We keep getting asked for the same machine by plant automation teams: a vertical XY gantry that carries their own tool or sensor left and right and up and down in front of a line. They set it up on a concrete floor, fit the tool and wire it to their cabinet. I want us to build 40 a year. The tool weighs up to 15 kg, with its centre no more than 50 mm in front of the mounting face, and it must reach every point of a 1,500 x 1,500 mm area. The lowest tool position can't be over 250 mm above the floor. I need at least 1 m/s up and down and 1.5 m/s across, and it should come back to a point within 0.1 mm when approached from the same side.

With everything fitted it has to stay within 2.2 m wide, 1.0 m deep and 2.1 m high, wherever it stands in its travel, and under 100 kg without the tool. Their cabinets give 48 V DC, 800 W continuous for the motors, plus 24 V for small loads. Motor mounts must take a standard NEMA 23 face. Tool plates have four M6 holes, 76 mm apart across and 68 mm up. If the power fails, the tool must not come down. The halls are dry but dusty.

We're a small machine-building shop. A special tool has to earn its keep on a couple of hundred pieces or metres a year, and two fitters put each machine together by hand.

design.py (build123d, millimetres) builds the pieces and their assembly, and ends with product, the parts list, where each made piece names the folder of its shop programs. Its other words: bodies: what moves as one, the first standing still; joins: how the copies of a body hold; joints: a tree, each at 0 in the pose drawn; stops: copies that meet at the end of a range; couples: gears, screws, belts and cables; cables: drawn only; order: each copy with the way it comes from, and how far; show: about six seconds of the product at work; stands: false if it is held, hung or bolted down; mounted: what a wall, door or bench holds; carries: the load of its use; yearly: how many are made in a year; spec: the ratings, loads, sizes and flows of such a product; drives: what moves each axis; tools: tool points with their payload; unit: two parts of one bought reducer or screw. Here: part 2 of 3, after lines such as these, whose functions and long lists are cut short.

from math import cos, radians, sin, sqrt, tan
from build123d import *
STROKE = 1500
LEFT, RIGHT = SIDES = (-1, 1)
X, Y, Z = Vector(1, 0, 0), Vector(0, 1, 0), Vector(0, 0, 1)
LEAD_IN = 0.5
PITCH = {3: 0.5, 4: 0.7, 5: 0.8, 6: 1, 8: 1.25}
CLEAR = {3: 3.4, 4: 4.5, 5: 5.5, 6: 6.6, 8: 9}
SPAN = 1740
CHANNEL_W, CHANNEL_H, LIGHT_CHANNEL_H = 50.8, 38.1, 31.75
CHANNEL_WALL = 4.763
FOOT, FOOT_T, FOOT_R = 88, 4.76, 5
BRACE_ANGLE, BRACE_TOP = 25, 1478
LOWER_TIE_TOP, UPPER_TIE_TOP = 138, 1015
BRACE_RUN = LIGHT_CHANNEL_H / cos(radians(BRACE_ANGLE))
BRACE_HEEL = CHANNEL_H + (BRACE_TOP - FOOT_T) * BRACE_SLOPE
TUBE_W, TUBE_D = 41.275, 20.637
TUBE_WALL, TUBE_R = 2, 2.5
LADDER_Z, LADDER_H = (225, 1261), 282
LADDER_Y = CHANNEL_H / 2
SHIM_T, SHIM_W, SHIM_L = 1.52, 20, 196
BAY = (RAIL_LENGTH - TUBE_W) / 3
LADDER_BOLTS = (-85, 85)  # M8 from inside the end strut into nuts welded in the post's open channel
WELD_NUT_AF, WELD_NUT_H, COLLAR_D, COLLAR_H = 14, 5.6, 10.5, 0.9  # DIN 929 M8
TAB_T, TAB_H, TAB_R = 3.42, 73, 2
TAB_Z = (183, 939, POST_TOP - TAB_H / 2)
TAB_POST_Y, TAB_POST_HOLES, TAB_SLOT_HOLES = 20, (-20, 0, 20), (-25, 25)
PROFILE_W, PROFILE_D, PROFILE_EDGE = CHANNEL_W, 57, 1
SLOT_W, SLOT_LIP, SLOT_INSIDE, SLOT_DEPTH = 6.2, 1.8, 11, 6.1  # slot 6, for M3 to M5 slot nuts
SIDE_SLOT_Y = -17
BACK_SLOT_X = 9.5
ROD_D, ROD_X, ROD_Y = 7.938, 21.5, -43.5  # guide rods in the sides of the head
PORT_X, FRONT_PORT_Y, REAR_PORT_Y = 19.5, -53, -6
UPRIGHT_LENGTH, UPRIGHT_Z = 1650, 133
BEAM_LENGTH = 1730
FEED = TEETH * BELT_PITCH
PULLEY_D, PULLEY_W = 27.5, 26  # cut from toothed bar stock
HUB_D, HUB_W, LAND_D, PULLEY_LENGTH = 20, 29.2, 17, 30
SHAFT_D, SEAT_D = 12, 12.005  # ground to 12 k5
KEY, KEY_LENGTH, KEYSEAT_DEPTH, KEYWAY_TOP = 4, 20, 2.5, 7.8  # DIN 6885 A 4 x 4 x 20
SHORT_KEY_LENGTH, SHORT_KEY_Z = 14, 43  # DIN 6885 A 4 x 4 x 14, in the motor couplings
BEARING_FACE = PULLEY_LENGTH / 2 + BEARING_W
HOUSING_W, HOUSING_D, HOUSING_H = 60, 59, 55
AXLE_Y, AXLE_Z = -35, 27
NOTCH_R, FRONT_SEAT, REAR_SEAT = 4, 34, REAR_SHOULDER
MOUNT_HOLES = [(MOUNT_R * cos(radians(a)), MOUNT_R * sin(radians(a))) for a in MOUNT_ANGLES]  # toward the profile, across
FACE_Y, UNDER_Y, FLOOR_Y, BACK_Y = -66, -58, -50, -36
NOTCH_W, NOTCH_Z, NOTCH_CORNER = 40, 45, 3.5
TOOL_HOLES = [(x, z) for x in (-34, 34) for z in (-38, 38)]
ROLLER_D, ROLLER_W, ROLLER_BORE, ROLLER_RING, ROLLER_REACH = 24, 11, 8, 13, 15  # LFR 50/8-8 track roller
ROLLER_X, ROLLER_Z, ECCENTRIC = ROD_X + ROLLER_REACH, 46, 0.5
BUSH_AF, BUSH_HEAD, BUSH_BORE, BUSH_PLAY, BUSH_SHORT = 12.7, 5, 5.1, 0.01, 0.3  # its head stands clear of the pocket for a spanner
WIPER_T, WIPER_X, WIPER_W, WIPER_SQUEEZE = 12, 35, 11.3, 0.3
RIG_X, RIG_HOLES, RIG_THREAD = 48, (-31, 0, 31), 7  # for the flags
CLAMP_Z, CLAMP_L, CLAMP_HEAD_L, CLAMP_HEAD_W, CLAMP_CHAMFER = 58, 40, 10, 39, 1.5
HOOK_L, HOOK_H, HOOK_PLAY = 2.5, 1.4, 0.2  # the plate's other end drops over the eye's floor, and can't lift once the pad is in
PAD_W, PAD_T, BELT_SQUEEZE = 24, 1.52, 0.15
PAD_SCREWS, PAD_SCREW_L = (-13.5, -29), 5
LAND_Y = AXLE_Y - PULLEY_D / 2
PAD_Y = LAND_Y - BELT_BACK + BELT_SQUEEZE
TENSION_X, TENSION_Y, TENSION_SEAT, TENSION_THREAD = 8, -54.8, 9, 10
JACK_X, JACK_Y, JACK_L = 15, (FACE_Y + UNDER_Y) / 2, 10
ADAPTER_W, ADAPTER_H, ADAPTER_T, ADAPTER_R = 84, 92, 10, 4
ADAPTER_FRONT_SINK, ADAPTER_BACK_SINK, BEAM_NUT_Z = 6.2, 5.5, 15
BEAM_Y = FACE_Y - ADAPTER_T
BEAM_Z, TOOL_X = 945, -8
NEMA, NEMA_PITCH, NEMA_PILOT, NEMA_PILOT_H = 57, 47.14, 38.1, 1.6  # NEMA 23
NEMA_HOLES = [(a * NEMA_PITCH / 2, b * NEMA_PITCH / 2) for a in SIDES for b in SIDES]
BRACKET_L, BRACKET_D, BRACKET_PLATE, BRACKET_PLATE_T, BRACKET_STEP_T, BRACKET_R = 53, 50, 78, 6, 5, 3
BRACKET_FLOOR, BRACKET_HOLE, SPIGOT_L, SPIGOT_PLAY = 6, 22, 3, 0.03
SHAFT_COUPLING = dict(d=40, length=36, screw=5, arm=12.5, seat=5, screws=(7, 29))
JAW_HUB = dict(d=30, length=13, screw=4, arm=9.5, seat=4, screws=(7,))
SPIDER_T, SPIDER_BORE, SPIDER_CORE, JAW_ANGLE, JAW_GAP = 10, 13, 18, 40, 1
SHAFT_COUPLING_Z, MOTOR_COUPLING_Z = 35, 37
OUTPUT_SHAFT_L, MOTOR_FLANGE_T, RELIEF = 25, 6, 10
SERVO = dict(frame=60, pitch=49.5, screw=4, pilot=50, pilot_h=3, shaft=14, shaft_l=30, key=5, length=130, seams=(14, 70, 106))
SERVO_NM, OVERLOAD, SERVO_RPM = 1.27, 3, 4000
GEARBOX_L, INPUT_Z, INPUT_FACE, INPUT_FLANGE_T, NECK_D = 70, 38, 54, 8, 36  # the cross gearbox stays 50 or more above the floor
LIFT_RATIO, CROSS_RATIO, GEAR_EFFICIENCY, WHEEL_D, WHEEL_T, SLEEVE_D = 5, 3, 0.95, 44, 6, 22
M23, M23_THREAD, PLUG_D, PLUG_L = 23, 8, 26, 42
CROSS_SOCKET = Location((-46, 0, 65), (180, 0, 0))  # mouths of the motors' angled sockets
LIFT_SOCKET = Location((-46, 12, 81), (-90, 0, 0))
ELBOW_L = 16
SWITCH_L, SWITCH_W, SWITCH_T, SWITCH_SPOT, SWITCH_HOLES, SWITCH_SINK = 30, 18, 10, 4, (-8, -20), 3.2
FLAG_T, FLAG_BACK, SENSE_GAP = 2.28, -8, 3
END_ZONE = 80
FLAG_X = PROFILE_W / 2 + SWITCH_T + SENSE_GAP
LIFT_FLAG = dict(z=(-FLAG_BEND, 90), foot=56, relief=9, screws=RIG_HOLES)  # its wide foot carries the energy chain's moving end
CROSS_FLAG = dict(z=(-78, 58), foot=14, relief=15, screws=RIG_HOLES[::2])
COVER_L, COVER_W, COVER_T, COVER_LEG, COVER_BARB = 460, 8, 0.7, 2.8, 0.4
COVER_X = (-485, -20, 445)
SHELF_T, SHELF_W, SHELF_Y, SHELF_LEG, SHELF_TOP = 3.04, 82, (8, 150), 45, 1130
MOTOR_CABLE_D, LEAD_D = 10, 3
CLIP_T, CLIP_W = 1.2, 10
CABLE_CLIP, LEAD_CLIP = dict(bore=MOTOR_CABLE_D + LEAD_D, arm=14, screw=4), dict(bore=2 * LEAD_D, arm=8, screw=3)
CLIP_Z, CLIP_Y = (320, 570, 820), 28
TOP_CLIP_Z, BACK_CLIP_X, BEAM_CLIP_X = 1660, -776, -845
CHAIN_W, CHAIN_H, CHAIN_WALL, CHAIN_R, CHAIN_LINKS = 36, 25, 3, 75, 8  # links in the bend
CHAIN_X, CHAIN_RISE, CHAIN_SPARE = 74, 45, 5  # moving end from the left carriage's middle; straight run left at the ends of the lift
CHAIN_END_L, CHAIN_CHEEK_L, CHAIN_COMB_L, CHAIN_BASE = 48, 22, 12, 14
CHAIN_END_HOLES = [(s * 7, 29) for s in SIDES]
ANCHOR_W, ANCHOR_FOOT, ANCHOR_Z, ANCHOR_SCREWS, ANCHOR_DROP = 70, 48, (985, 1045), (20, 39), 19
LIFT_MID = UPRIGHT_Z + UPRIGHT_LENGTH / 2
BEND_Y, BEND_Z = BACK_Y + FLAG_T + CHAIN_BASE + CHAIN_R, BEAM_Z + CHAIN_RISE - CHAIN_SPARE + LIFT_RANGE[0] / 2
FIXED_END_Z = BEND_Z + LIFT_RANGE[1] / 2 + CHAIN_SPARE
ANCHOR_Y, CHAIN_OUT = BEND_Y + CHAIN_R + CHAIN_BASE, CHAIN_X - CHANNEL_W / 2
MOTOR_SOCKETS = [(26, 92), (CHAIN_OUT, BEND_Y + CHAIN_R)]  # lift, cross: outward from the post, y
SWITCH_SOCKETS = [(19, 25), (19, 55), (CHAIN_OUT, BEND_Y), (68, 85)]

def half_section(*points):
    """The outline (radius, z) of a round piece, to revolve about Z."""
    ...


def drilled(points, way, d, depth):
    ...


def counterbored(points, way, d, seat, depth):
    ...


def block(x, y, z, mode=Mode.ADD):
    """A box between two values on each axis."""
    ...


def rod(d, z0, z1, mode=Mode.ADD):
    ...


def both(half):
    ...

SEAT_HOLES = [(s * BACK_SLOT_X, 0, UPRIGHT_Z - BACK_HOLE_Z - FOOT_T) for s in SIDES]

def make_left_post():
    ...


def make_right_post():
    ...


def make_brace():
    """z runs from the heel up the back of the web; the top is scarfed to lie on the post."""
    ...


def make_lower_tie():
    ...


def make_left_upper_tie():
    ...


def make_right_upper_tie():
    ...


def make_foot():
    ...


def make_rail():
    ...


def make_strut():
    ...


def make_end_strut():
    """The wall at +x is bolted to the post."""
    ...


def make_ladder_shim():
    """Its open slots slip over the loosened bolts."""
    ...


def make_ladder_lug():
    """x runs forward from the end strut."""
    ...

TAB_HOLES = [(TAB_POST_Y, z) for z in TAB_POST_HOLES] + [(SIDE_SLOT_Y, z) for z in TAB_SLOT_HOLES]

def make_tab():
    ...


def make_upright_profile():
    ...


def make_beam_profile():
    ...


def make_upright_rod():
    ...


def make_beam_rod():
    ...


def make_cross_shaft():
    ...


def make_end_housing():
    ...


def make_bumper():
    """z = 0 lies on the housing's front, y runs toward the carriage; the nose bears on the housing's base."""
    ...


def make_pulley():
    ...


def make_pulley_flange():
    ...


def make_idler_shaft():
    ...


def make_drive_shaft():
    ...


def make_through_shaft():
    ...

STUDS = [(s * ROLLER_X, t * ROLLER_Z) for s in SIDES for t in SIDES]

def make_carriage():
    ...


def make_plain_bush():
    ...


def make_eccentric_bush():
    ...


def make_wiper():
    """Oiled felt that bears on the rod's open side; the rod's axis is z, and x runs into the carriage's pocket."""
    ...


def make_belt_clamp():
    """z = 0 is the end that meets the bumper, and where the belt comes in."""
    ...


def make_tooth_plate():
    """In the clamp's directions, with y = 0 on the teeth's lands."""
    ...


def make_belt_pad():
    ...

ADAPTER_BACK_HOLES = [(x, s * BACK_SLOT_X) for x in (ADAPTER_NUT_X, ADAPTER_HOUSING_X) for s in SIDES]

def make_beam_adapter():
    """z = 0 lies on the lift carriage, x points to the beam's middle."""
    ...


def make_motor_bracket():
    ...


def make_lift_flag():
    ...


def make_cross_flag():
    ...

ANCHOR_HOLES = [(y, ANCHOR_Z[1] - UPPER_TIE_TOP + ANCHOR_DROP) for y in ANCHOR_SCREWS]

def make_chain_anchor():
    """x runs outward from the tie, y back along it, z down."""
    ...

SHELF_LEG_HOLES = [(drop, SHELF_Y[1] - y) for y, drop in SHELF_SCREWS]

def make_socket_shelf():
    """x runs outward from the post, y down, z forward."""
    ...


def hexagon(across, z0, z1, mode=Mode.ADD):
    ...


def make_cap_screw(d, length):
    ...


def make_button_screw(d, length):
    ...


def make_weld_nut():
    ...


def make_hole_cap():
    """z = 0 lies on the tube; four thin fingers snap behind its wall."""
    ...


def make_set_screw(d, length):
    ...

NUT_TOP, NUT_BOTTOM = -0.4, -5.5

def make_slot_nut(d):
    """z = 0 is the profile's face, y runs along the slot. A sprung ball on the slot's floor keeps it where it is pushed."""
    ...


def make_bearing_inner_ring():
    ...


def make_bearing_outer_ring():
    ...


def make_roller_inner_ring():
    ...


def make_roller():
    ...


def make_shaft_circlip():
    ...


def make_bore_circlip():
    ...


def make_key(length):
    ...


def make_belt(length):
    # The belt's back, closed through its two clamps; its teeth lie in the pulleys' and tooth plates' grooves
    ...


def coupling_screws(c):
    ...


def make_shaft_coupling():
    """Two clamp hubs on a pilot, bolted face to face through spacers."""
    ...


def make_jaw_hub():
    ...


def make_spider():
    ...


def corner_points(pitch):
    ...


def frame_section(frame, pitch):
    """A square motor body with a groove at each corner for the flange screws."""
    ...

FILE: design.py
def make_motor(m, socket):
    """z = 0 is the flange's face; behind it the stator, the brake and the encoder cap."""
    frame = m["frame"]
    with BuildPart() as piece:
        extrude(frame_section(frame, m["pitch"]), m["length"])
        chamfer(piece.edges().group_by(Axis.Z)[-1], 1)
        with BuildSketch():
            RectangleRounded(frame, frame, 4)
        extrude(amount=MOTOR_FLANGE_T)
        for z in m["seams"]:
            with BuildSketch(Plane.XY.offset(z)):
                Rectangle(frame, frame)
                Rectangle(frame - 1, frame - 1, mode=Mode.SUBTRACT)
            extrude(amount=1, mode=Mode.SUBTRACT)
        rod(m["pilot"] - 0.03, -m["pilot_h"], 0)
        drilled([(x, y, 0) for x, y in corner_points(m["pitch"])], Z, CLEAR[m["screw"]], MOTOR_FLANGE_T)
        rod(m["shaft"] + 0.04, -m["pilot_h"], m["seams"][2], Mode.SUBTRACT)
        rod(frame / 2 + 1, m["seams"][0] - 0.02, m["seams"][1] + 0.02, Mode.SUBTRACT)
        # Angled M23 socket
        knee = (socket * Pos(0, 0, -ELBOW_L)).position
        side = 1 if knee.X > 0 else -1
        block((side * (frame / 2 - 1), knee.X), (knee.Y - 6, knee.Y + 6), (knee.Z - 6, knee.Z + 6))
        with Locations(socket):
            rod(PLUG_D, -ELBOW_L - 8, -M23_THREAD)
            rod(M23, -M23_THREAD, 0)
    return piece.part


def make_rotor(m):
    with BuildPart() as piece:
        rod(m["shaft"], -m["shaft_l"], m["seams"][2] - 1)
        chamfer(piece.edges().filter_by(GeomType.CIRCLE), LEAD_IN)
        rod(m["frame"] / 2, m["seams"][0], m["seams"][1])
        block((0, m["shaft"] / 2 + 2), both(m["key"] / 2), (2 - m["shaft_l"], SLEEVE_Z[1] - 1))
    return piece.part


INPUT_AXIS = Location((0, INPUT_FACE, INPUT_Z), (-90, 0, 0))
SLEEVE_Z = (-31, -5)


def wheel_z(ratio):
    """The crown wheel lies just under its pinion."""
    top = INPUT_Z - WHEEL_D / ratio / 2 - 0.6
    return top - WHEEL_T, top


def make_gearbox(ratio):
    """z = 0 is the NEMA 23 output face; the motor's face looks along +y."""
    frame = SERVO["frame"]
    with BuildPart() as piece:
        extrude(frame_section(NEMA, NEMA_PITCH), GEARBOX_L)
        chamfer(piece.edges().group_by(Axis.Z)[-1], 1)
        with BuildSketch():
            RectangleRounded(NEMA, NEMA, 4)
        extrude(amount=MOTOR_FLANGE_T)
        rod(NEMA_PILOT - 0.03, -NEMA_PILOT_H, 0)
        drilled([(x, y, 0) for x, y in NEMA_HOLES], Z, CLEAR[5], MOTOR_FLANGE_T)
        with Locations(INPUT_AXIS):
            rod(NECK_D, NEMA / 2 - INPUT_FACE - 1, -INPUT_FLANGE_T)
            block(both(frame / 2), both(frame / 2), (-INPUT_FLANGE_T, 0))
            rod(SERVO["pilot"], -SERVO["pilot_h"] - 0.5, 0, Mode.SUBTRACT)
            rod(SLEEVE_D + 0.04, SLEEVE_Z[0] - 2, 0, Mode.SUBTRACT)
            rod(SLEEVE_D + 4.04, -16.02, -11.98, Mode.SUBTRACT)
        drilled([(x, INPUT_FACE, INPUT_Z + z) for x, z in corner_points(SERVO["pitch"])], -Y, 4, INPUT_FLANGE_T)
        rod(WHEEL_D + 2, wheel_z(ratio)[0] - 0.02, INPUT_Z + SLEEVE_D / 2 + 1, Mode.SUBTRACT)
        rod(SHAFT_D + 0.04, -NEMA_PILOT_H, GEARBOX_L - 8 + 0.02, Mode.SUBTRACT)
    return piece.part


def make_gearbox_output(ratio):
    with BuildPart() as piece:
        rod(SHAFT_D, -OUTPUT_SHAFT_L, GEARBOX_L - 8)
        chamfer(piece.edges().filter_by(GeomType.CIRCLE), LEAD_IN)
        rod(WHEEL_D, *wheel_z(ratio))
        block((0, SHAFT_D / 2 - KEYSEAT_DEPTH + KEY), both(KEY / 2), (2 - OUTPUT_SHAFT_L, -5))
    return piece.part


def make_gearbox_input(ratio):
    """Keyed sleeve for the motor's shaft, with the bevel pinion; z = 0 is the motor's face."""
    with BuildPart() as piece:
        rod(SLEEVE_D, *SLEEVE_Z)
        rod(SLEEVE_D + 4, -16, -12)
        rod(WHEEL_D / ratio, SLEEVE_Z[0] - 10, SLEEVE_Z[0])
        rod(SERVO["shaft"], -SERVO["shaft_l"], 0, Mode.SUBTRACT)
        block((0, SERVO["shaft"] / 2 + 2.3), both(SERVO["key"] / 2), (-SERVO["shaft_l"], 0), Mode.SUBTRACT)
    return piece.part


def make_motor_plug():
    with BuildPart() as piece:
        revolve(half_section((M23 / 2, -M23_THREAD + 1), (PLUG_D / 2, -M23_THREAD + 1), (PLUG_D / 2, 10), (11, 11), (11, 28), (8, 30), (7, PLUG_L - M23_THREAD),
                             (0, PLUG_L - M23_THREAD), (0, 0), (M23 / 2, 0)), Axis.Z)
    return piece.part


SOCKET_TAIL, SOCKET_NOSE = 24, 16


def make_panel_socket(d):
    """Moulded on its cable; it passes the shelf from below, and its key clocks the plug."""
    with BuildPart() as piece:
        rod(d, 0, SOCKET_NOSE)
        hexagon(d + 3, -4, 0)
        rod(d * 0.85, -SOCKET_TAIL, -4)
        rod(d * 0.75, SOCKET_NOSE - 7, SOCKET_NOSE, Mode.SUBTRACT)
        block((d * 0.3, d * 0.42), both(d * 0.06), (SOCKET_NOSE - 7, SOCKET_NOSE))
    return piece.part


def make_nut(d, across, high=3):
    with BuildPart() as piece:
        hexagon(across, 0, high)
        rod(d, 0, high, Mode.SUBTRACT)
    return piece.part


def make_limit_switch():
    """z = 0 lies on the profile; the origin is under the sensing spot, the lead leaves toward -y."""
    with BuildPart() as piece:
        block(both(SWITCH_W / 2), (SWITCH_SPOT - SWITCH_L, SWITCH_SPOT), (0, SWITCH_T))
        fillet(piece.edges().filter_by(Axis.Z), 1.5)
        counterbored([(0, y, SWITCH_T) for y in SWITCH_HOLES], -Z, 3, SWITCH_SINK, SWITCH_T)
    return piece.part


def make_slot_cover():
    """Keeps a switch's lead in the slot; z = 0 is the profile's face, y runs along the slot."""
    mouth, inside = SLOT_W / 2, SLOT_W / 2 - COVER_T
    side = [(COVER_W / 2, COVER_T), (COVER_W / 2, 0), (mouth, 0), (mouth, -SLOT_LIP), (mouth + COVER_BARB, -SLOT_LIP),
            (mouth - 0.2, -COVER_LEG), (inside, -COVER_LEG), (inside, 0)]
    with BuildPart() as piece:
        extrude(half_section(*side, *[(-x, z) for x, z in side[::-1]]), COVER_L / 2, both=True)
    return piece.part


def clip_eye(c):
    return c["arm"], 0, c["bore"] / 2 + CLIP_T


def make_clip(c):
    """P-clip: its screw at the origin, the cables along y."""
    with BuildPart() as piece:
        block((-c["screw"] - 1, c["arm"]), both(CLIP_W / 2), (0, 2 * CLIP_T))
        with Locations(Location(clip_eye(c), (90, 0, 0))):
            rod(c["bore"] + 2 * CLIP_T, *both(CLIP_W / 2))
            rod(c["bore"], *both(CLIP_W / 2), Mode.SUBTRACT)
        rod(CLEAR[c["screw"]], 0, 2 * CLIP_T, Mode.SUBTRACT)
    return piece.part


def make_chain_end():
    """z = 0 is the last link's pin and z runs away from the chain; the cables are tied to the comb at its far end."""
    floor, inside = CHAIN_WALL - CHAIN_BASE, CHAIN_W / 2 - CHAIN_WALL
    with BuildPart() as piece:
        block(both(CHAIN_W / 2), (-CHAIN_BASE, CHAIN_H / 2), (0, CHAIN_END_L))
        block(both(inside), (floor, CHAIN_H), (0, CHAIN_END_L), Mode.SUBTRACT)
        block(both(CHAIN_W), (floor, CHAIN_H), (CHAIN_CHEEK_L, CHAIN_END_L), Mode.SUBTRACT)
        with GridLocations(CHAIN_W / 4, 0, 3, 1):
            block(both(CHAIN_WALL / 2), both(CHAIN_H), (CHAIN_END_L - CHAIN_COMB_L, CHAIN_END_L), Mode.SUBTRACT)
        drilled([(x, floor, z) for x, z in CHAIN_END_HOLES], -Y, CLEAR[3], CHAIN_WALL)
    return piece.part


def make_chain_bend():
    """The links that lie in the chain's bend, about the origin: two side bands, and a bar across each link inside and outside."""
    step, inside = 180 / CHAIN_LINKS, CHAIN_W / 2 - CHAIN_WALL
    with BuildPart() as piece:
        with BuildSketch(Plane.YZ.offset(inside), Plane.YZ.offset(-CHAIN_W / 2)):
            Circle(CHAIN_R + CHAIN_H / 2)
            Circle(CHAIN_R - CHAIN_H / 2, mode=Mode.SUBTRACT)
            Rectangle(4 * CHAIN_R, 2 * CHAIN_R, align=(Align.CENTER, Align.MIN), mode=Mode.SUBTRACT)
        extrude(amount=CHAIN_WALL)
        with BuildSketch(Plane.YZ):
            for s in SIDES:
                with PolarLocations(CHAIN_R + s * (CHAIN_H / 2 - 2), CHAIN_LINKS, start_angle=180 + step / 2, angular_range=180):
                    Rectangle(CHAIN_WALL, CHAIN_W / 3)
        extrude(amount=inside, both=True)
    return piece.part


# Places

def facing(point, way, x_way=None):
    """A place whose z points along way."""
    return Plane(point, z_dir=way, x_dir=x_way).location


FLIP = Rot(180, 0, 0)
POSTS = [Pos(s * SPAN / 2, 0, 0) for s in SIDES]
OUTSIDE_X = -SPAN / 2 - CHANNEL_W / 2
LADDERS = [Pos(0, LADDER_Y, z + LADDER_H / 2) for z in LADDER_Z]
END_STRUTS = [ladder * Pos(s * 1.5 * BAY, 0, 0) * Rot(0, 90 - 90 * s, 0) for ladder in LADDERS for s in SIDES]
NUT_SEATS = [p * facing((TUBE_W / 2 + SHIM_T + CHANNEL_WALL, 0, z), X, Z) for p in END_STRUTS for z in LADDER_BOLTS]
TABS = [p * facing((s * CHANNEL_W / 2, 0, z), s * X, Y) for p in POSTS for s in SIDES for z in TAB_Z]

# Actuators in the order left upright, right upright, beam; of each the drive end, then the idler end
ACTUATORS = [p * Pos(0, 0, UPRIGHT_Z) for p in POSTS] + [Location((-BEAM_LENGTH / 2, BEAM_Y, BEAM_Z), (0, 90, 0))]
LENGTHS = [UPRIGHT_LENGTH, UPRIGHT_LENGTH, BEAM_LENGTH]
ENDS = [a * end for a, length in zip(ACTUATORS, LENGTHS) for end in (Rot(0, 180, 0), Pos(0, 0, length))]
AXLES = [end * facing((0, AXLE_Y, AXLE_Z), -X if k == 4 else X, -Z) for k, end in enumerate(ENDS)]
SPINDLES = [axle * Rot(0, 0, 180 * (k == 4)) for k, axle in enumerate(AXLES)]
CHEEKS = [axle * side for axle in AXLES for side in (Pos(), FLIP)]
CARRIAGES = [p * Pos(0, 0, BEAM_Z) for p in POSTS] + [Location((TOOL_X, BEAM_Y, BEAM_Z), (0, -90, 0))]
STUD_PLACES = [c * facing((x, ROD_Y, z), Y, -Z if z > 0 else Z) for c in CARRIAGES for x, z in STUDS]
IS_ECCENTRIC = [x < 0 for c in CARRIAGES for x, z in STUDS]
ROLLERS = [p * Pos(-ECCENTRIC * e, 0, 0) for p, e in zip(STUD_PLACES, IS_ECCENTRIC)]
CLAMPS = [c * Rot(0, turn, 0) * Pos(0, 0, CLAMP_Z) for c in CARRIAGES for turn in (0, 180)]
ADAPTERS = [facing((s * SPAN / 2, FACE_Y, BEAM_Z), -Y, -s * X) for s in SIDES]
BRACKETS = [AXLES[k] * Pos(0, 0, HOUSING_W / 2) for k in (0, 4)]
GEARBOX, CROSS_GEARBOX = GEARBOXES = [b * Pos(0, 0, BRACKET_L) * Rot(0, 0, turn) for b, turn in zip(BRACKETS, (0, 90))]
LIFT_MOTOR_AT, CROSS_MOTOR_AT = MOTORS = [g * INPUT_AXIS * Rot(0, 0, turn) for g, turn in zip(GEARBOXES, (0, -90))]
SHAFT_COUPLINGS = [facing((s * (SPAN / 2 - SHAFT_COUPLING_Z), AXLE_Y, UPRIGHT_Z - AXLE_Z), -s * X, -s * Y) for s in SIDES]
MOTOR_COUPLINGS = [SPINDLES[k] * Location((0, 0, MOTOR_COUPLING_Z), (0, 0, 180)) for k in (0, 4)]
JAW_HUBS = [p * hub for p in MOTOR_COUPLINGS for hub in (Pos(), Location((0, 0, 2 * JAW_HUB["length"] + SPIDER_T), (0, 180, 0)))]
OUTPUTS = [p * Pos(0, 0, HOUSING_W / 2 + BRACKET_L - MOTOR_COUPLING_Z) for p in MOTOR_COUPLINGS]
PLUGS = [LIFT_MOTOR_AT * LIFT_SOCKET, CROSS_MOTOR_AT * CROSS_SOCKET]

TRIP, SWITCH_Y = STROKE / 2 - END_ZONE, BEAM_Y + SIDE_SLOT_Y
SWITCHES = [facing((OUTSIDE_X, SIDE_SLOT_Y, LIFT_MID + s * TRIP + z), -X, -s * Y) for s, z in zip(SIDES, LIFT_FLAG["z"])]
SWITCHES += [facing((s * TRIP - z, SWITCH_Y, BEAM_Z - PROFILE_W / 2), -Z, Y) for s, z in zip(SIDES, CROSS_FLAG["z"][::-1])]
COVERS = [facing((x, BEAM_Y, BEAM_Z - BACK_SLOT_X), Y, Z) for x in COVER_X]
RIGGED = [(CARRIAGES[0], LIFT_FLAG), (CARRIAGES[2], CROSS_FLAG)]
FLAGS = [p * Location((-FLAG_X, BACK_Y, f["z"][1]), (0, 180, 0)) for p, f in RIGGED]
SHELF = facing((OUTSIDE_X, SHELF_Y[1], SHELF_TOP), -Y, -X)
SOCKETS = [Pos(OUTSIDE_X - x, y, SHELF_TOP - SHELF_T) for x, y in MOTOR_SOCKETS + SWITCH_SOCKETS]
CLIPS = [facing((OUTSIDE_X, CLIP_Y, z), -X, -Y) for z in CLIP_Z]
# On the left upright's back, the beam's back and the beam's top
LEAD_CLIPS = [facing((-SPAN / 2 - BACK_SLOT_X, 0, TOP_CLIP_Z), Y, X), facing((BACK_CLIP_X, BEAM_Y, BEAM_Z - BACK_SLOT_X), Y, -X),
              facing((BEAM_CLIP_X, SWITCH_Y, BEAM_Z + PROFILE_W / 2), Z, Y)]
CLIP_NUTS = [p * Rot(0, 0, turn) for p, turn in zip(LEAD_CLIPS, (0, 90, 0))]
ANCHOR = facing((OUTSIDE_X, ANCHOR_Y, ANCHOR_Z[1]), -Z, -X)
CHAIN_BEND = Pos(-SPAN / 2 - CHAIN_X, BEND_Y, BEND_Z)
CHAIN_ENDS = [CHAIN_BEND * Location((0, CHAIN_R, FIXED_END_Z - BEND_Z), (0, 0, 180)), CHAIN_BEND * Pos(0, -CHAIN_R, BEAM_Z + CHAIN_RISE - BEND_Z)]

if __name__ == "__main__":
    foot, brace, lower_tie, rail, strut, end_strut = make_foot(), make_brace(), make_lower_tie(), make_rail(), make_strut(), make_end_strut()
    lug, tab, upright_profile, upright_rod, beam_rod = make_ladder_lug(), make_tab(), make_upright_profile(), make_upright_rod(), make_beam_rod()
    housing, bumper, pulley, flange, key = make_end_housing(), make_bumper(), make_pulley(), make_pulley_flange(), make_key(KEY_LENGTH)
    idler_shaft, drive_shaft, inner_ring, outer_ring = make_idler_shaft(), make_drive_shaft(), make_bearing_inner_ring(), make_bearing_outer_ring()
    shaft_circlip, bore_circlip, lift_belt = make_shaft_circlip(), make_bore_circlip(), make_belt(UPRIGHT_LENGTH)
    carriage, roller, roller_ring, wiper, clamp = make_carriage(), make_roller(), make_roller_inner_ring(), make_wiper(), make_belt_clamp()
    plain_bush, eccentric_bush, adapter, bracket = make_plain_bush(), make_eccentric_bush(), make_beam_adapter(), make_motor_bracket()
    tooth_plate, pad, pad_screw, shim, hole_cap = make_tooth_plate(), make_belt_pad(), make_set_screw(4, PAD_SCREW_L), make_ladder_shim(), make_hole_cap()
    shaft_coupling, jaw_hub, spider, short_key, rotor = make_shaft_coupling(), make_jaw_hub(), make_spider(), make_key(SHORT_KEY_LENGTH), make_rotor(SERVO)
    plug, switch, clip, lead_clip, chain_end = make_motor_plug(), make_limit_switch(), make_clip(CABLE_CLIP), make_clip(LEAD_CLIP), make_chain_end()
    switch_nut, slot_nut, beam_nut, slot_cover = make_slot_nut(3), make_slot_nut(4), make_slot_nut(5), make_slot_cover()
    motor_socket, switch_socket, motor_socket_nut, switch_socket_nut = make_panel_socket(M23), make_panel_socket(8), make_nut(M23, 27), make_nut(8, 10)
    weld_nut, jack_screw = make_weld_nut(), make_set_screw(4, JACK_L)
    cap = {size: make_cap_screw(*size) for size in [(3, 12), (3, 40), (4, 12), (4, 14), (4, 40), (4, 45), (5, 10), (5, 14), (5, 16), (5, 25), (6, 14), (8, 16)]}
    button = {size: make_button_screw(*size) for size in [(3, 6), (3, 8), (4, 8)]}

    assembly = Compound(children=[
        *[p * Pos(0, y, 0) * foot for p in POSTS for y in (CHANNEL_H / 2, BRACE_HEEL - BRACE_RUN / 2)],  # Foot
        POSTS[0] * Pos(0, 0, FOOT_T) * make_left_post(),  # Left post-1
        POSTS[1] * Pos(0, 0, FOOT_T) * make_right_post(),  # Right post-1
        *[p * Location((0, BRACE_HEEL, FOOT_T), (BRACE_ANGLE, 0, 180)) * brace for p in POSTS],  # Brace
        *[p * facing((0, CHANNEL_H, LOWER_TIE_TOP), Y, X) * lower_tie for p in POSTS],  # Lower tie
        POSTS[0] * facing((0, CHANNEL_H, UPPER_TIE_TOP), Y, X) * make_left_upper_tie(),  # Left upper tie-1
        POSTS[1] * facing((0, CHANNEL_H, UPPER_TIE_TOP), Y, X) * make_right_upper_tie(),  # Right upper tie-1
        *[p * Location((0, 0, s * (LADDER_H - TUBE_W) / 2), (0, 90 * s, 0)) * rail for p in LADDERS for s in SIDES],  # Rail
        *[p * Pos(s * BAY / 2, 0, 0) * strut for p in LADDERS for s in SIDES],  # Strut
        *[p * end_strut for p in END_STRUTS],  # End strut
        *[p * facing((TUBE_W / 2, -TUBE_D / 2, 0), -X, -Y) * lug for p in END_STRUTS],  # Ladder lug
        *[p * weld_nut for p in NUT_SEATS],  # Weld nut
        *[p * facing((TUBE_W / 2, 0, 0), X, -Y) * shim for p in END_STRUTS],  # Ladder shim
        *[p * facing((TUBE_W / 2 - TUBE_WALL, 0, z), -X, Y) * cap[8, 16] for p in END_STRUTS for z in LADDER_BOLTS],  # Ladder bolt
        *[p * facing((-TUBE_W / 2, 0, z), -X) * hole_cap for p in END_STRUTS for z in LADDER_BOLTS],  # Hole cap
        *[p * tab for p in TABS],  # Tab
        *[p * Pos(x, y, TAB_T) * button[4, 8] for p in TABS for x, y in TAB_HOLES],  # Tab screw
        *[p * Pos(SIDE_SLOT_Y, y) * slot_nut for p in TABS for y in TAB_SLOT_HOLES],  # Slot nut
        *[p * facing((x, CHANNEL_WALL, z + FOOT_T), Y) * cap[5, 14] for p in POSTS for x, _, z in SEAT_HOLES],  # Seat screw
        *[p * upright_profile for p in ACTUATORS[:2]],  # Upright profile
        ACTUATORS[2] * make_beam_profile(),  # Beam profile-1
        *[p * Pos(s * ROD_X, ROD_Y) * upright_rod for p in ACTUATORS[:2] for s in SIDES],  # Upright rod
        *[ACTUATORS[2] * Pos(s * ROD_X, ROD_Y) * beam_rod for s in SIDES],  # Beam rod
        *[p * housing for p in ENDS],  # End housing
        *[p * Pos(s * PORT_X, FRONT_PORT_Y, FRONT_SEAT) * cap[4, 45] for p in ENDS for s in SIDES],  # Front housing screw
        *[p * Pos(s * PORT_X, REAR_PORT_Y, REAR_SEAT) * cap[4, 40] for p in ENDS for s in SIDES],  # Rear housing screw
        *[p * facing((0, -HOUSING_D, 0), -Y, -X) * bumper for p in ENDS],  # Bumper
        *[p * pulley for p in SPINDLES],  # Pulley
        *[p * Pos(0, 0, PULLEY_W / 2) * flange for p in CHEEKS],  # Pulley flange
        AXLES[0] * make_through_shaft(),  # Through shaft-1
        *[SPINDLES[k] * drive_shaft for k in (2, 4)],  # Drive shaft
        *[p * idler_shaft for p in AXLES[1::2]],  # Idler shaft
        *[p * key for p in SPINDLES],  # Key
        *[p * Pos(0, 0, PULLEY_LENGTH / 2) * inner_ring for p in CHEEKS],  # Bearing inner ring
        *[p * Pos(0, 0, PULLEY_LENGTH / 2) * outer_ring for p in CHEEKS],  # Bearing outer ring
        *[p * Pos(0, 0, BEARING_FACE) * shaft_circlip for p in CHEEKS],  # Shaft circlip
        *[p * Pos(0, 0, BEARING_FACE) * bore_circlip for p in CHEEKS],  # Bore circlip
        *[p * lift_belt for p in ACTUATORS[:2]],  # Lift belt
        ACTUATORS[2] * make_belt(BEAM_LENGTH),  # Cross belt-1
        *[p * carriage for p in CARRIAGES],  # Carriage
        *[p * roller for p in ROLLERS],  # Roller
        *[p * roller_ring for p in ROLLERS],  # Roller inner ring
        *[p * Pos(0, 0, ROLLER_W / 2) * plain_bush for p, e in zip(ROLLERS, IS_ECCENTRIC) if not e],  # Plain bush
        *[p * Pos(0, 0, ROLLER_W / 2) * eccentric_bush for p, e in zip(ROLLERS, IS_ECCENTRIC) if e],  # Eccentric bush
        *[p * Pos(0, 0, ROLLER_W / 2 + BUSH_HEAD) * cap[5, 25] for p in STUD_PLACES],  # Roller screw
        *[p * facing((s * ROD_X, ROD_Y, -WIPER_T / 2), Z, s * X) * wiper for p in CARRIAGES for s in SIDES],  # Wiper
        *[p * clamp for p in CLAMPS],  # Belt clamp
        *[p * Pos(0, LAND_Y, 0) * tooth_plate for p in CLAMPS],  # Tooth plate
        *[p * facing((0, PAD_Y, -CLAMP_L / 2), -Y, X) * pad for p in CLAMPS],  # Belt pad
        *[p * facing((0, PAD_Y - PAD_T - PAD_SCREW_L, z), -Y) * pad_screw for p in CLAMPS for z in PAD_SCREWS],  # Pad screw
        *[p * Pos(s * TENSION_X, TENSION_Y, -TENSION_SEAT) * cap[3, 40] for p in CLAMPS for s in SIDES],  # Tension screw
        *[p * Pos(s * JACK_X, JACK_Y, NOTCH_Z - CLAMP_Z + JACK_L) * jack_screw for p in CLAMPS for s in SIDES],  # Jack screw
        *[p * adapter for p in ADAPTERS],  # Beam adapter
        *[p * Pos(x, y, ADAPTER_T - ADAPTER_FRONT_SINK) * cap[6, 14] for p in ADAPTERS for x, y in TOOL_HOLES],  # Adapter screw
        *[p * Pos(x, y, ADAPTER_BACK_SINK) * FLIP * cap[5, 10] for p in ADAPTERS for x, y in ADAPTER_BACK_HOLES[:2]],  # Beam screw
        *[p * Pos(x, y, ADAPTER_BACK_SINK) * FLIP * cap[5, 14] for p in ADAPTERS for x, y in ADAPTER_BACK_HOLES[2:]],  # Beam housing screw
        *[p * Location((x, y, ADAPTER_T), (180, 0, 90)) * beam_nut for p in ADAPTERS for x, y in ADAPTER_BACK_HOLES[:2]],  # Large slot nut
        Location((0, AXLE_Y, UPRIGHT_Z - AXLE_Z), (0, 90, 0)) * make_cross_shaft(),  # Cross shaft-1
        *[p * shaft_coupling for p in SHAFT_COUPLINGS],  # Shaft coupling
        *[p * facing(q, Y) * cap[5, 16] for p in SHAFT_COUPLINGS for q in coupling_screws(SHAFT_COUPLING)],  # Shaft coupling screw
        *[p * bracket for p in BRACKETS],  # Motor bracket
        *[p * Pos(x, y, BRACKET_FLOOR) * cap[4, 14] for p in BRACKETS for x, y in MOUNT_HOLES],  # Bracket screw
        *[SPINDLES[k] * Pos(0, 0, SHORT_KEY_Z) * short_key for k in (0, 4)],  # Short key
        *[p * jaw_hub for p in JAW_HUBS[:2]],  # Lift coupling
        *[p * jaw_hub for p in JAW_HUBS[2:]],  # Cross coupling
        *[p * Pos(0, 0, JAW_HUB["length"]) * spider for p in MOTOR_COUPLINGS],  # Coupling spider
        *[p * facing(q, Y) * cap[4, 12] for p in JAW_HUBS for q in coupling_screws(JAW_HUB)],  # Motor coupling screw
        GEARBOX * make_gearbox(LIFT_RATIO),  # Gearbox-1
        OUTPUTS[0] * make_gearbox_output(LIFT_RATIO),  # Gearbox output-1
        LIFT_MOTOR_AT * make_gearbox_input(LIFT_RATIO),  # Gearbox input-1
        LIFT_MOTOR_AT * make_motor(SERVO, LIFT_SOCKET),  # Lift motor-1
        LIFT_MOTOR_AT * rotor,  # Lift rotor-1
        CROSS_GEARBOX * make_gearbox(CROSS_RATIO),  # Cross gearbox-1
        OUTPUTS[1] * make_gearbox_output(CROSS_RATIO),  # Cross gearbox output-1
        CROSS_MOTOR_AT * make_gearbox_input(CROSS_RATIO),  # Cross gearbox input-1
        CROSS_MOTOR_AT * make_motor(SERVO, CROSS_SOCKET),  # Cross motor-1
        CROSS_MOTOR_AT * rotor,  # Cross rotor-1
        *[p * Pos(x, y, MOTOR_FLANGE_T) * cap[5, 16] for p in GEARBOXES for x, y in NEMA_HOLES],  # Flange screw
        *[LIFT_MOTOR_AT * Pos(x, y, MOTOR_FLANGE_T) * cap[4, 14] for x, y in corner_points(SERVO["pitch"])],  # Lift motor screw
        *[CROSS_MOTOR_AT * Pos(x, y, MOTOR_FLANGE_T) * cap[4, 14] for x, y in corner_points(SERVO["pitch"])],  # Cross motor screw
        *[p * plug for p in PLUGS],  # Motor plug
        *[p * switch for p in SWITCHES],  # Limit switch
        *[p * Pos(0, y, SWITCH_T - SWITCH_SINK) * cap[3, 12] for p in SWITCHES for y in SWITCH_HOLES],  # Switch screw
        *[p * Pos(0, y) * switch_nut for p in SWITCHES for y in SWITCH_HOLES],  # Small slot nut
        *[p * switch_nut for p in CLIP_NUTS],  # Small slot nut
        *[p * slot_cover for p in COVERS],  # Slot cover
        FLAGS[0] * make_lift_flag(),  # Lift flag-1
        FLAGS[1] * make_cross_flag(),  # Cross flag-1
        *[p * facing((-RIG_X, BACK_Y + FLAG_T, z), Y) * button[3, 8] for p, f in RIGGED for z in f["screws"]],  # Flag screw
        ANCHOR * make_chain_anchor(),  # Chain anchor-1
        *[ANCHOR * facing((SHELF_T, y, z), X) * button[4, 8] for y, z in ANCHOR_HOLES],  # Anchor screw
        *[p * chain_end for p in CHAIN_ENDS],  # Chain end
        *[p * facing((x, CHAIN_WALL - CHAIN_BASE, z), Y) * button[3, 6] for p in CHAIN_ENDS for x, z in CHAIN_END_HOLES],  # Chain screw
        CHAIN_BEND * make_chain_bend(),  # Chain bend-1
        SHELF * make_socket_shelf(),  # Socket shelf-1
        *[SHELF * facing((SHELF_T, y, z), X) * button[4, 8] for y, z in SHELF_LEG_HOLES],  # Shelf screw
        *[p * motor_socket for p in SOCKETS[:2]],  # Motor socket
        *[p * switch_socket for p in SOCKETS[2:]],  # Sensor socket
        *[p * Pos(0, 0, SHELF_T) * motor_socket_nut for p in SOCKETS[:2]],  # Large socket nut
        *[p * Pos(0, 0, SHELF_T) * switch_socket_nut for p in SOCKETS[2:]],  # Small socket nut
        *[p * clip for p in CLIPS],  # Cable clip
        *[p * Pos(0, 0, 2 * CLIP_T) * button[4, 8] for p in CLIPS],  # Clip screw
        *[p * lead_clip for p in LEAD_CLIPS],  # Lead clip
        *[p * Pos(0, 0, 2 * CLIP_T) * button[3, 8] for p in LEAD_CLIPS],  # Lead clip screw
    ])


# The product

def named(piece, *numbers):
    return [f"{piece}-{n}" for n in numbers]


def share(piece, k, each):
    """The k-th set of so many copies."""
    return named(piece, *range(k * each + 1, (k + 1) * each + 1))


def at(place, x=0, y=0, z=0):
    return [round(v, 3) for v in (place * Pos(x, y, z)).position]


def way(place, direction):
    return [round(v, 6) for v in (place * Pos(direction)).position - place.position]


def put(copies, direction=None, travel=60, place=Pos()):
    step = {"put": [copies] if isinstance(copies, str) else copies}
    return step if direction is None else {**step, "from": way(place, direction), "travel": travel}


def group(name, *steps):
    return {"group": name, "steps": list(steps)}


def made(name, material, finish, **more):
    return {name: {"folder": name.lower().replace(" ", "_"), "material": material, "finish": finish, **more}}


def bought(name, what, finish=None, material=None, grams=None, **more):
    given = {"finish": finish, "material": material, "grams": grams}
    return {name: {"bought": what, **{k: v for k, v in given.items() if v}, **more}}


def thread(male, d, start, end, pitch=None):
    return {"male": male, "d": d, "pitch": pitch or PITCH[d], "from": list(start), "to": list(end)}


def coupling_threads(c):
    return [thread(False, c["screw"], (x, -0.6, z), (x, -sqrt((c["d"] / 2) ** 2 - x * x), z)) for x, _, z in coupling_screws(c)]


def socket_thread(socket):
    return [thread(True, M23, at(socket, z=-M23_THREAD), at(socket), 1)]


STEEL, ALUMINIUM = "mild steel S235", "aluminium 6061-T6"

BLUE, BLACK, SILVER = "#31528a paint", "#3a3a39 anodised", "aluminium"
GOLD = "brass"
SHAFTS = ["Through shaft-1", "Idler shaft-1", "Drive shaft-1", "Idler shaft-2", "Drive shaft-2", "Idler shaft-3"]
PROFILES = ["Upright profile-1", "Upright profile-2", "Beam profile-1"]
RODS = [share("Upright rod", 0, 2), share("Upright rod", 1, 2), share("Beam rod", 0, 2)]
BELTS = ["Lift belt-1", "Lift belt-2", "Cross belt-1"]
POST_NAMES, UPPER_TIES = ["Left post-1", "Right post-1"], ["Left upper tie-1", "Right upper tie-1"]
SLOT_NUTS = [share("Slot nut", 0, 12) + named("Small slot nut", 1, 2, 3, 4, 9), share("Slot nut", 1, 12),
             share("Large slot nut", 0, 4) + named("Small slot nut", 5, 6, 7, 8, 10, 11)]
SERVO_NAME = "AC servo motor 48 V 400 W, 60 frame, 1.27 N m, 4000 rpm at most, with 17-bit multi-turn encoder and 24 V 2 N m holding brake"
GEARBOX_NAME, CROSS_GEARBOX_NAME = [f"right-angle bevel gearbox {ratio}:1, NEMA 23 output, 60 frame input" for ratio in (LIFT_RATIO, CROSS_RATIO)]
JAW_NAME = "backlash-free jaw coupling 30 x 36, spider 98 Shore A, 12.5 N m (25 peak), clamp hubs with bore 12 and 4 mm keyway"
CHAIN_NAME = "energy chain 36 x 25, bend radius 75, 1 m, with end brackets and tie combs"
GEARBOX_THREADS = [thread(False, 4, (x, INPUT_FACE, INPUT_Z + z), (x, INPUT_FACE - INPUT_FLANGE_T, INPUT_Z + z)) for x, z in corner_points(SERVO["pitch"])]
ROLLER_NAME = "track roller bearing LFR 50/8-8 2RS, 8 x 24 x 11"


def spindle(k):
    """What turns with the k-th pulley."""
    return [f"Pulley-{k + 1}", f"Key-{k + 1}", SHAFTS[k], *share("Pulley flange", k, 2), *share("Bearing inner ring", k, 2), *share("Shaft circlip", k, 2)]


def end_parts(k):
    return [f"End housing-{k + 1}", f"Bumper-{k + 1}", *[c for piece in ("Front housing screw", "Rear housing screw", "Bearing outer ring", "Bore circlip") for c in share(piece, k, 2)]]


def carriage_parts(k):
    counts = {"Carriage": 1, "Roller inner ring": 4, "Plain bush": 2, "Eccentric bush": 2, "Roller screw": 4, "Wiper": 2,
              "Belt clamp": 2, "Tooth plate": 2, "Belt pad": 2, "Pad screw": 4, "Tension screw": 4, "Jack screw": 4}
    return [c for piece, each in counts.items() for c in share(piece, k, each)]


def side_frame_steps(k):
    # The nuts are projection welded first, through the post's open back
    nuts = {"put": share("Weld nut", k, 2) + share("Weld nut", k + 2, 2), "path": [[SIDES[k] * 2, 0, 0], [0, 40, 0]]}
    return group(f"side frame {k + 1}", group(f"post {k + 1}", put(POST_NAMES[k]), nuts),
                 put(share("Foot", k, 2)), put(f"@post {k + 1}", Z), put(f"Lower tie-{k + 1}", Y), put(UPPER_TIES[k], Y), put(f"Brace-{k + 1}", Y, 120))


def ladder_steps(k):
    return group(f"ladder {k + 1}", put(f"Rail-{2 * k + 1}"), put(share("Strut", k, 2) + share("End strut", k, 2), Z), put(f"Rail-{2 * k + 2}", Z),
                 put(share("Ladder lug", k, 2), -Y))


def ladder_bolt_steps(k):
    """Both ladders' ends at the k-th post."""
    return [put(share(piece, k, 2) + share(piece, k + 2, 2), -SIDES[k] * X, 70) for piece in ("Ladder bolt", "Hole cap")]


def end_steps(k):
    cheeks = [(2 * k + 1, CHEEKS[2 * k]), (2 * k + 2, CHEEKS[2 * k + 1])]
    return group(f"end {k + 1}",
                 group(f"pulley {k + 1}", put(f"Pulley-{k + 1}"), *[put(f"Pulley flange-{n}", Z, 10, p) for n, p in cheeks]),
                 group(f"shaft {k + 1}", put(SHAFTS[k]), put(f"Key-{k + 1}", X, 10, SPINDLES[k])),
                 put(f"End housing-{k + 1}"), put(f"@pulley {k + 1}", -Z, 60, ENDS[k]), put(f"@shaft {k + 1}", Z, 100, AXLES[k]),
                 *[put([f"{piece}-{n}" for piece in pieces], Z, 50, p)
                   for pieces in (["Bearing inner ring", "Bearing outer ring"], ["Shaft circlip"], ["Bore circlip"]) for n, p in cheeks],
                 put(f"Bumper-{k + 1}", -Y, 20, ENDS[k]))


def carriage_steps(k):
    return group(f"carriage {k + 1}", put(f"Carriage-{k + 1}"), put(share("Wiper", k, 2), Y, 30),
                 *[put([f"Roller-{n}", f"Roller inner ring-{n}"], Y, 30) for n in range(4 * k + 1, 4 * k + 5)],
                 put(share("Plain bush", k, 2) + share("Eccentric bush", k, 2), Y, 30), put(share("Roller screw", k, 4), Y, 40))


def clamp_steps(c):
    plate = {"put": [f"Tooth plate-{c + 1}"], "path": [way(CLAMPS[c], move) for move in (-Y * (HOOK_H + HOOK_PLAY), -Z * 55)]}
    return group(f"clamp {c + 1}", put(f"Belt clamp-{c + 1}"), plate, put(f"Belt pad-{c + 1}", -Z, 50, CLAMPS[c]), put(share("Pad screw", c, 2), -Y, 20))


def actuator_steps(k):
    a, through = ACTUATORS[k], LENGTHS[k] + 100
    ends = clamps = (2 * k, 2 * k + 1)
    return group(f"actuator {k + 1}", carriage_steps(k), *[end_steps(e) for e in ends], *[clamp_steps(c) for c in clamps],
                 put(PROFILES[k]), *[put(r, s * X, 15, a) for s, r in zip(SIDES, RODS[k])], put(SLOT_NUTS[k], Z, through, a), put(f"@carriage {k + 1}", Z, through, a),
                 *[step for e in ends for step in (put(f"@end {e + 1}", Z, 60, ENDS[e]),
                                                   put(share("Front housing screw", e, 2) + share("Rear housing screw", e, 2), Z, 70, ENDS[e]))],
                 *[step for c in clamps for step in (put(f"@clamp {c + 1}", Z, 70, CLAMPS[c]), put(share("Tension screw", c, 2), Z, 55, CLAMPS[c]),
                                                     put(share("Jack screw", c, 2), Z, 30, CLAMPS[c]))],
                 # The belt is threaded first, and each clamp is tightened on its end before it goes into the carriage
                 {"put": [BELTS[k]], "in_place": "threaded"})


def upright_steps(k):
    """The seat screws, brought up from under the lower tie, set its height; then the tabs hold it."""
    return [{"put": share("Seat screw", k, 2), "path": [[0, 100, 0], [0, 0, -50]]},
            *[step for n, s in enumerate(SIDES) for step in (put(share("Tab", 2 * k + n, 3), s * X, 30), put(share("Tab screw", 2 * k + n, 15), s * X, 20))]]


def drive_steps(k, axis, gearbox):
    bracket, motor = BRACKETS[k], MOTORS[k]
    return [put(f"Short key-{k + 1}", X, 10, SPINDLES[4 * k]), put(f"Motor bracket-{k + 1}", Z, 60, bracket), put(share("Bracket screw", k, 3), Z, 80, bracket),
            put([*share(f"{axis} coupling", 0, 2), f"Coupling spider-{k + 1}"], Z, 60, bracket),
            put([f"{gearbox}{part}-1" for part in ("", " output", " input")], Z, 60, bracket), put(share("Flange screw", k, 4), Z, 90, bracket),
            put(share("Motor coupling screw", k, 2), -Y, 50),
            put([f"{axis} motor-1", f"{axis} rotor-1"], Z, 60, motor), put(share(f"{axis} motor screw", 0, 4), Z, 150, motor)]


def hinge(name, on, place, body=None):
    return {"name": name, "type": "hinge", "on": on, "moves": body or name, "at": at(place), "axis": way(place, Z)}


def cable(d, *points, finish="black rubber"):
    return {"d": d, "finish": finish, "through": [[body, [round(v, 2) for v in point], [round(v, 3) for v in heading]] for body, point, heading in points]}


# Cable ways
SOCKET_AT = [Vector(at(p, z=-SOCKET_TAIL)) for p in SOCKETS]
PLUG_AT = [Vector(at(p, z=PLUG_L - M23_THREAD)) for p in PLUGS]
LEAD_AT = [Vector(at(p, y=SWITCH_SPOT - SWITCH_L, z=SWITCH_T / 2)) for p in SWITCHES]
CLIP_AT = [Vector(at(p, *clip_eye(CABLE_CLIP))) for p in CLIPS]
LEAD_CLIP_AT = [Vector(at(p, *clip_eye(LEAD_CLIP))) for p in LEAD_CLIPS]
FIXED_END, MOVING_END = [Vector(at(p)) for p in CHAIN_ENDS]
BEND_MOUTHS = [Vector(at(CHAIN_BEND, y=s * CHAIN_R)) for s in (1, -1)]
IN_SLOT = (SLOT_LIP + SLOT_DEPTH) / 2
CABLE_BEND, LEAD_BEND, OVER_TAB = 35, 10, 4


def bend(body, start, heading, toward, r, angles=(0, 45, 90)):
    """Points on an arc that leaves start along heading."""
    turns = [(sin(radians(a)), cos(radians(a))) for a in angles]
    return [(body, start + heading * r * s + toward * r * (1 - c), heading * c + toward * s) for s, c in turns]


def corner(body, point, heading, toward, r=LEAD_BEND):
    """A quarter turn that rounds the corner at this point."""
    return bend(body, Vector(point) - heading * r, heading, toward, r, (0, 90))


def through_chain(shift):
    """From the fixed end's comb round the bend, and from the moving end's comb over the top of the lift flag."""
    comb, half_turn = X * shift + Z * CHAIN_END_L, range(0, 181, 45)
    return [("frame", FIXED_END + comb, -Z), *bend("chain bend", BEND_MOUTHS[0] + X * shift, -Z, -Y, CHAIN_R, half_turn),
            *bend("beam", MOVING_END + comb, Z, -Y, CABLE_BEND, half_turn)]


def up_the_post(shift):
    """Through the clips on the left post, and over its middle tab."""
    over = Vector(CLIP_AT[0].X - OVER_TAB, CLIP_AT[0].Y + shift, TAB_Z[1])
    return [*[("frame", p + Y * shift, Z) for p in CLIP_AT], *[("frame", over + Z * s * TAB_H / 2, Z) for s in SIDES]]


def beam_lead(socket, shift, side, drop_x):
    """From its socket through the chain, along the beam's top and down its back at drop_x, away from the flag underneath."""
    chain, clip = FIXED_END.X + shift, LEAD_CLIP_AT[2] + Y * side * LEAD_D / 2
    level, over = socket.Z - 2 * LEAD_BEND, clip.Z + OVER_TAB
    return [*corner("frame", (socket.X, socket.Y, level), -Z, Y, 2 * LEAD_BEND), *corner("frame", (chain, FIXED_END.Y, level), Y, -Z), *through_chain(shift),
            *corner("beam", (chain, clip.Y, over), -Z, X), ("beam", (-BEAM_LENGTH / 2, clip.Y, over), X), ("beam", clip, X),
            ("beam", (drop_x - 2 * LEAD_BEND, BEAM_Y, clip.Z), (X + Y / 3).normalized()), ("beam", (drop_x, LEAD_CLIP_AT[1].Y, clip.Z - 2 * LEAD_BEND), -Z)]


def under_the_beam(lead, run=LEAD_BEND):
    """Round the beam's lower rear edge, so far before a cross switch, and straight into it."""
    x = lead.X - run
    return [*corner("beam", (x, LEAD_CLIP_AT[1].Y, lead.Z), -Z, -Y), *corner("beam", (x, lead.Y, lead.Z), -Y, X)]


SLOT_RUN = Vector(0, BEAM_Y - IN_SLOT, BEAM_Z - BACK_SLOT_X)
POST_RUN = Vector(LEAD_CLIP_AT[0].X, LADDER_Y, SOCKET_AT[3].Z - 3 * LEAD_BEND)
NEWTONS_A_NM = 2000 * 3.1416 / FEED
LIFT_FORCE, CROSS_FORCE = [round(SERVO_NM * ratio * GEAR_EFFICIENCY * NEWTONS_A_NM) for ratio in (LIFT_RATIO, CROSS_RATIO)]
LIFT_SPEED, CROSS_SPEED = [round(SERVO_RPM / ratio * FEED / 60) for ratio in (LIFT_RATIO, CROSS_RATIO)]
TOOL_POINT = at(CARRIAGES[2], y=FACE_Y)

product = {
    "name": "Vertical XY belt gantry, 1500 x 1500",
    "yearly": 40,
    "pieces": {
        **{name: made(name, STEEL, BLUE)[name] for name in ("Foot", "Left post", "Right post", "Brace", "Lower tie", "Left upper tie", "Right upper tie",
                                                            "Rail", "Strut", "End strut", "Ladder lug", "Tab", "Socket shelf", "Chain anchor")},
        **made("Ladder shim", "galvanised steel DX51D", "zinc steel"), **made("Belt pad", "galvanised steel DX51D", "zinc steel"),
        **made("Upright profile", "aluminium 6063-T6", SILVER, set=True), **made("Beam profile", "aluminium 6063-T6", SILVER, set=True),
        **made("Upright rod", "hardened shaft steel", "steel"), **made("Beam rod", "hardened shaft steel", "steel"),
        **made("Cross shaft", "stainless steel 303", "stainless steel"),
        **{name: made(name, ALUMINIUM, BLACK)[name] for name in ("End housing", "Carriage", "Belt clamp", "Tooth plate", "Beam adapter", "Motor bracket")},
        **made("Pulley", ALUMINIUM, SILVER), **made("Pulley flange", ALUMINIUM, SILVER),
        **{name: made(name, "steel C45", "blackened steel")[name] for name in ("Through shaft", "Drive shaft", "Idler shaft")},
        **made("Plain bush", "stainless steel 303", "stainless steel"), **made("Eccentric bush", "stainless steel 303", "stainless steel"),
        **made("Bumper", "rubber NBR", "#c8383a plastic"),
        **made("Wiper", "felt", "dark grey plastic"),
        **{name: made(name, STEEL, "blackened steel")[name] for name in ("Lift flag", "Cross flag")},
        **bought("Bearing inner ring", "BEARING 6001", "blackened steel"), **bought("Bearing outer ring", "BEARING 6001", "blackened steel"),
        **bought("Roller", ROLLER_NAME, "steel", "bearing steel 100Cr6", 18), **bought("Roller inner ring", ROLLER_NAME, "steel", "bearing steel 100Cr6", 8),
        **bought("Shaft circlip", "circlip DIN 471 12 x 1", "blackened steel", "spring steel", 0.6, flexible=True),
        **bought("Bore circlip", "circlip DIN 472 28 x 1.2", "blackened steel", "spring steel", 1.9, flexible=True),
        **bought("Key", "parallel key DIN 6885 A 4 x 4 x 20", "steel", "steel C45", 2.4),
        **bought("Short key", "parallel key DIN 6885 A 4 x 4 x 14", "steel", "steel C45", 1.6),
        **bought("Lift belt", "timing belt HTD 5M, 25 wide, polyurethane with steel cords, 3.5 m", "#4a4a4a plastic", "TPU", 400),
        **bought("Cross belt", "timing belt HTD 5M, 25 wide, polyurethane with steel cords, 3.65 m", "#4a4a4a plastic", "TPU", 420),
        **bought("Shaft coupling", "rigid flange coupling 40 x 36, 20 N m, clamp hubs with bore 12", GOLD, ALUMINIUM, 100, threads=coupling_threads(SHAFT_COUPLING)),
        **{name: bought(name, JAW_NAME, GOLD, ALUMINIUM, 21, threads=coupling_threads(JAW_HUB))[name] for name in ("Lift coupling", "Cross coupling")},
        **bought("Coupling spider", JAW_NAME, "black plastic", "TPU", 4),
        **bought("Lift motor", SERVO_NAME, "black paint", ALUMINIUM, 1400, threads=socket_thread(LIFT_SOCKET)),
        **bought("Cross motor", SERVO_NAME, "black paint", ALUMINIUM, 1400, threads=socket_thread(CROSS_SOCKET)),
        **bought("Lift rotor", SERVO_NAME, "steel", "steel C45", 380), **bought("Cross rotor", SERVO_NAME, "steel", "steel C45", 380),
        **bought("Gearbox", GEARBOX_NAME, "black paint", ALUMINIUM, 850, threads=GEARBOX_THREADS),
        **bought("Gearbox output", GEARBOX_NAME, "steel", "steel C45", 140), **bought("Gearbox input", GEARBOX_NAME, "steel", "steel C45", 50),
        **bought("Cross gearbox", CROSS_GEARBOX_NAME, "black paint", ALUMINIUM, 850, threads=GEARBOX_THREADS),
        **bought("Cross gearbox output", CROSS_GEARBOX_NAME, "steel", "steel C45", 140), **bought("Cross gearbox input", CROSS_GEARBOX_NAME, "steel", "steel C45", 60),
        **bought("Chain end", CHAIN_NAME, "black plastic", "PA6-GF30", 12), **bought("Chain bend", CHAIN_NAME, "black plastic", "PA6-GF30", 85),
        **bought("Motor plug", "M23 hybrid plug 30 A, 12 poles, screened and keyed, for phases, earth, brake and encoder", "black plastic", "PA6-GF30", 45,
                 threads=[thread(False, M23, (0, 0, 1 - M23_THREAD), (0, 0, 0), 1)]),
        **bought("Motor socket", "M23 hybrid panel socket 30 A, 12 poles, screened and keyed", "zinc", "zinc", 60, threads=[thread(True, M23, (0, 0, 0), (0, 0, SOCKET_NOSE), 1)]),
        **bought("Sensor socket", "M8 panel socket, 3 poles, keyed", "zinc", "zinc", 8, threads=[thread(True, 8, (0, 0, 0), (0, 0, SOCKET_NOSE), 1)]),
        **{name: bought(name, f"lock nut M{d} x {pitch}", "zinc", "brass C360", grams, threads=[thread(False, d, (0, 0, 0), (0, 0, 3), pitch)])[name]
           for name, d, pitch, grams in [("Large socket nut", M23, 1, 5), ("Small socket nut", 8, 1, 1)]},
        **bought("Limit switch", "inductive proximity sensor 30 x 18 x 10, 24 V PNP NC, 5 mm", "black plastic", "PBT-GF30", 12),
        **bought("Cable clip", "P-clip for a 13 mm bundle", "black plastic", "PA6", 1.5), **bought("Lead clip", "P-clip for a 6 mm bundle", "black plastic", "PA6", 0.7),
        **bought("Hole cap", "flush cap for a 13.5 hole", "#31528a plastic", "LDPE", 0.3, flexible=True),
        **bought("Slot cover", "cover strip for slot 6, cut to 460", "light grey plastic", "PP", 4, flexible=True),
        **bought("Weld nut", "weld nut DIN 929 M8", "steel", STEEL, 6, threads=[thread(False, 8, (0, 0, -COLLAR_H), (0, 0, WELD_NUT_H))]),
        **{name: bought(name, f"T-slot nut M{d} with spring ball, slot 6", "zinc steel", STEEL, 3, threads=[thread(False, d, (0, 0, NUT_TOP), (0, 0, NUT_BOTTOM))])[name]
           for name, d in [("Small slot nut", 3), ("Slot nut", 4), ("Large slot nut", 5)]},
        **{name: bought(name, what, finish)[name] for name, what, finish in [
            ("Ladder bolt", "ISO4762 M8x16", "blackened steel"), ("Tab screw", "ISO7380 M4x8", "blackened steel"),
            ("Front housing screw", "ISO4762 M4x45", "zinc steel"), ("Rear housing screw", "ISO4762 M4x40", "zinc steel"),
            ("Roller screw", "ISO4762 M5x25", "blackened steel"), ("Tension screw", "ISO4762 M3x40", "blackened steel"),
            ("Jack screw", "ISO4026 M4x10", "blackened steel"), ("Adapter screw", "ISO4762 M6x14", "blackened steel"),
            ("Beam screw", "ISO4762 M5x10", "blackened steel"), ("Beam housing screw", "ISO4762 M5x14", "blackened steel"),
            ("Shaft coupling screw", "ISO4762 M5x16", "blackened steel"), ("Motor coupling screw", "ISO4762 M4x12", "blackened steel"),
            ("Bracket screw", "ISO4762 M4x14", "blackened steel"), ("Flange screw", "ISO4762 M5x16", "blackened steel"),
            ("Lift motor screw", "ISO4762 M4x14", "blackened steel"), ("Switch screw", "ISO4762 M3x12", "blackened steel"),
            ("Flag screw", "ISO7380 M3x8", "blackened steel"), ("Lead clip screw", "ISO7380 M3x8", "blackened steel"),
            ("Seat screw", "ISO4762 M5x14", "blackened steel"), ("Pad screw", "ISO4026 M4x5", "blackened steel"),
            ("Cross motor screw", "ISO4762 M4x14", "blackened steel"), ("Chain screw", "ISO7380 M3x6", "blackened steel"),
            ("Anchor screw", "ISO7380 M4x8", "blackened steel"),
            ("Shelf screw", "ISO7380 M4x8", "blackened steel"), ("Clip screw", "ISO7380 M4x8", "blackened steel")]},
    },
    "bodies": {
        "frame": POST_NAMES,
        "beam": [*carriage_parts(0), *carriage_parts(1), PROFILES[2], *RODS[2], BELTS[2], *SLOT_NUTS[2], *end_parts(4), *end_parts(5),
                 *share("Beam adapter", 0, 2), *share("Adapter screw", 0, 8), *share("Beam screw", 0, 4), *share("Beam housing screw", 0, 4),
                 "Motor bracket-2", *share("Bracket screw", 1, 3), "Cross gearbox-1", *share("Flange screw", 1, 4),
                 "Cross motor-1", *share("Cross motor screw", 0, 4), "Motor plug-2", *share("Limit switch", 1, 2), *share("Switch screw", 1, 4),
                 *share("Slot cover", 0, 3), *named("Lead clip", 2, 3), *named("Lead clip screw", 2, 3),
                 "Lift flag-1", *share("Flag screw", 0, 3), "Chain end-2", *share("Chain screw", 1, 2)],
        "tool": [*carriage_parts(2), "Cross flag-1", *named("Flag screw", 4, 5)],
        "chain bend": ["Chain bend-1"],
        "lift shaft": [*spindle(0), *spindle(2), "Cross shaft-1", *share("Shaft coupling", 0, 2), *share("Shaft coupling screw", 0, 4),
                       "Short key-1", *share("Lift coupling", 0, 2), "Coupling spider-1", *share("Motor coupling screw", 0, 2), "Gearbox output-1"],
        "lift rotor": ["Lift rotor-1", "Gearbox input-1"],
        "left idler": spindle(1),
        "right idler": spindle(3),
        "cross pulley": [*spindle(4), "Short key-2", *share("Cross coupling", 0, 2), "Coupling spider-2", *share("Motor coupling screw", 1, 2), "Cross gearbox output-1"],
        "cross rotor": ["Cross rotor-1", "Cross gearbox input-1"],
        "cross idler": spindle(5),
        **{f"roller {n + 1}": [f"Roller-{n + 1}"] for n in range(len(ROLLERS))},
    },
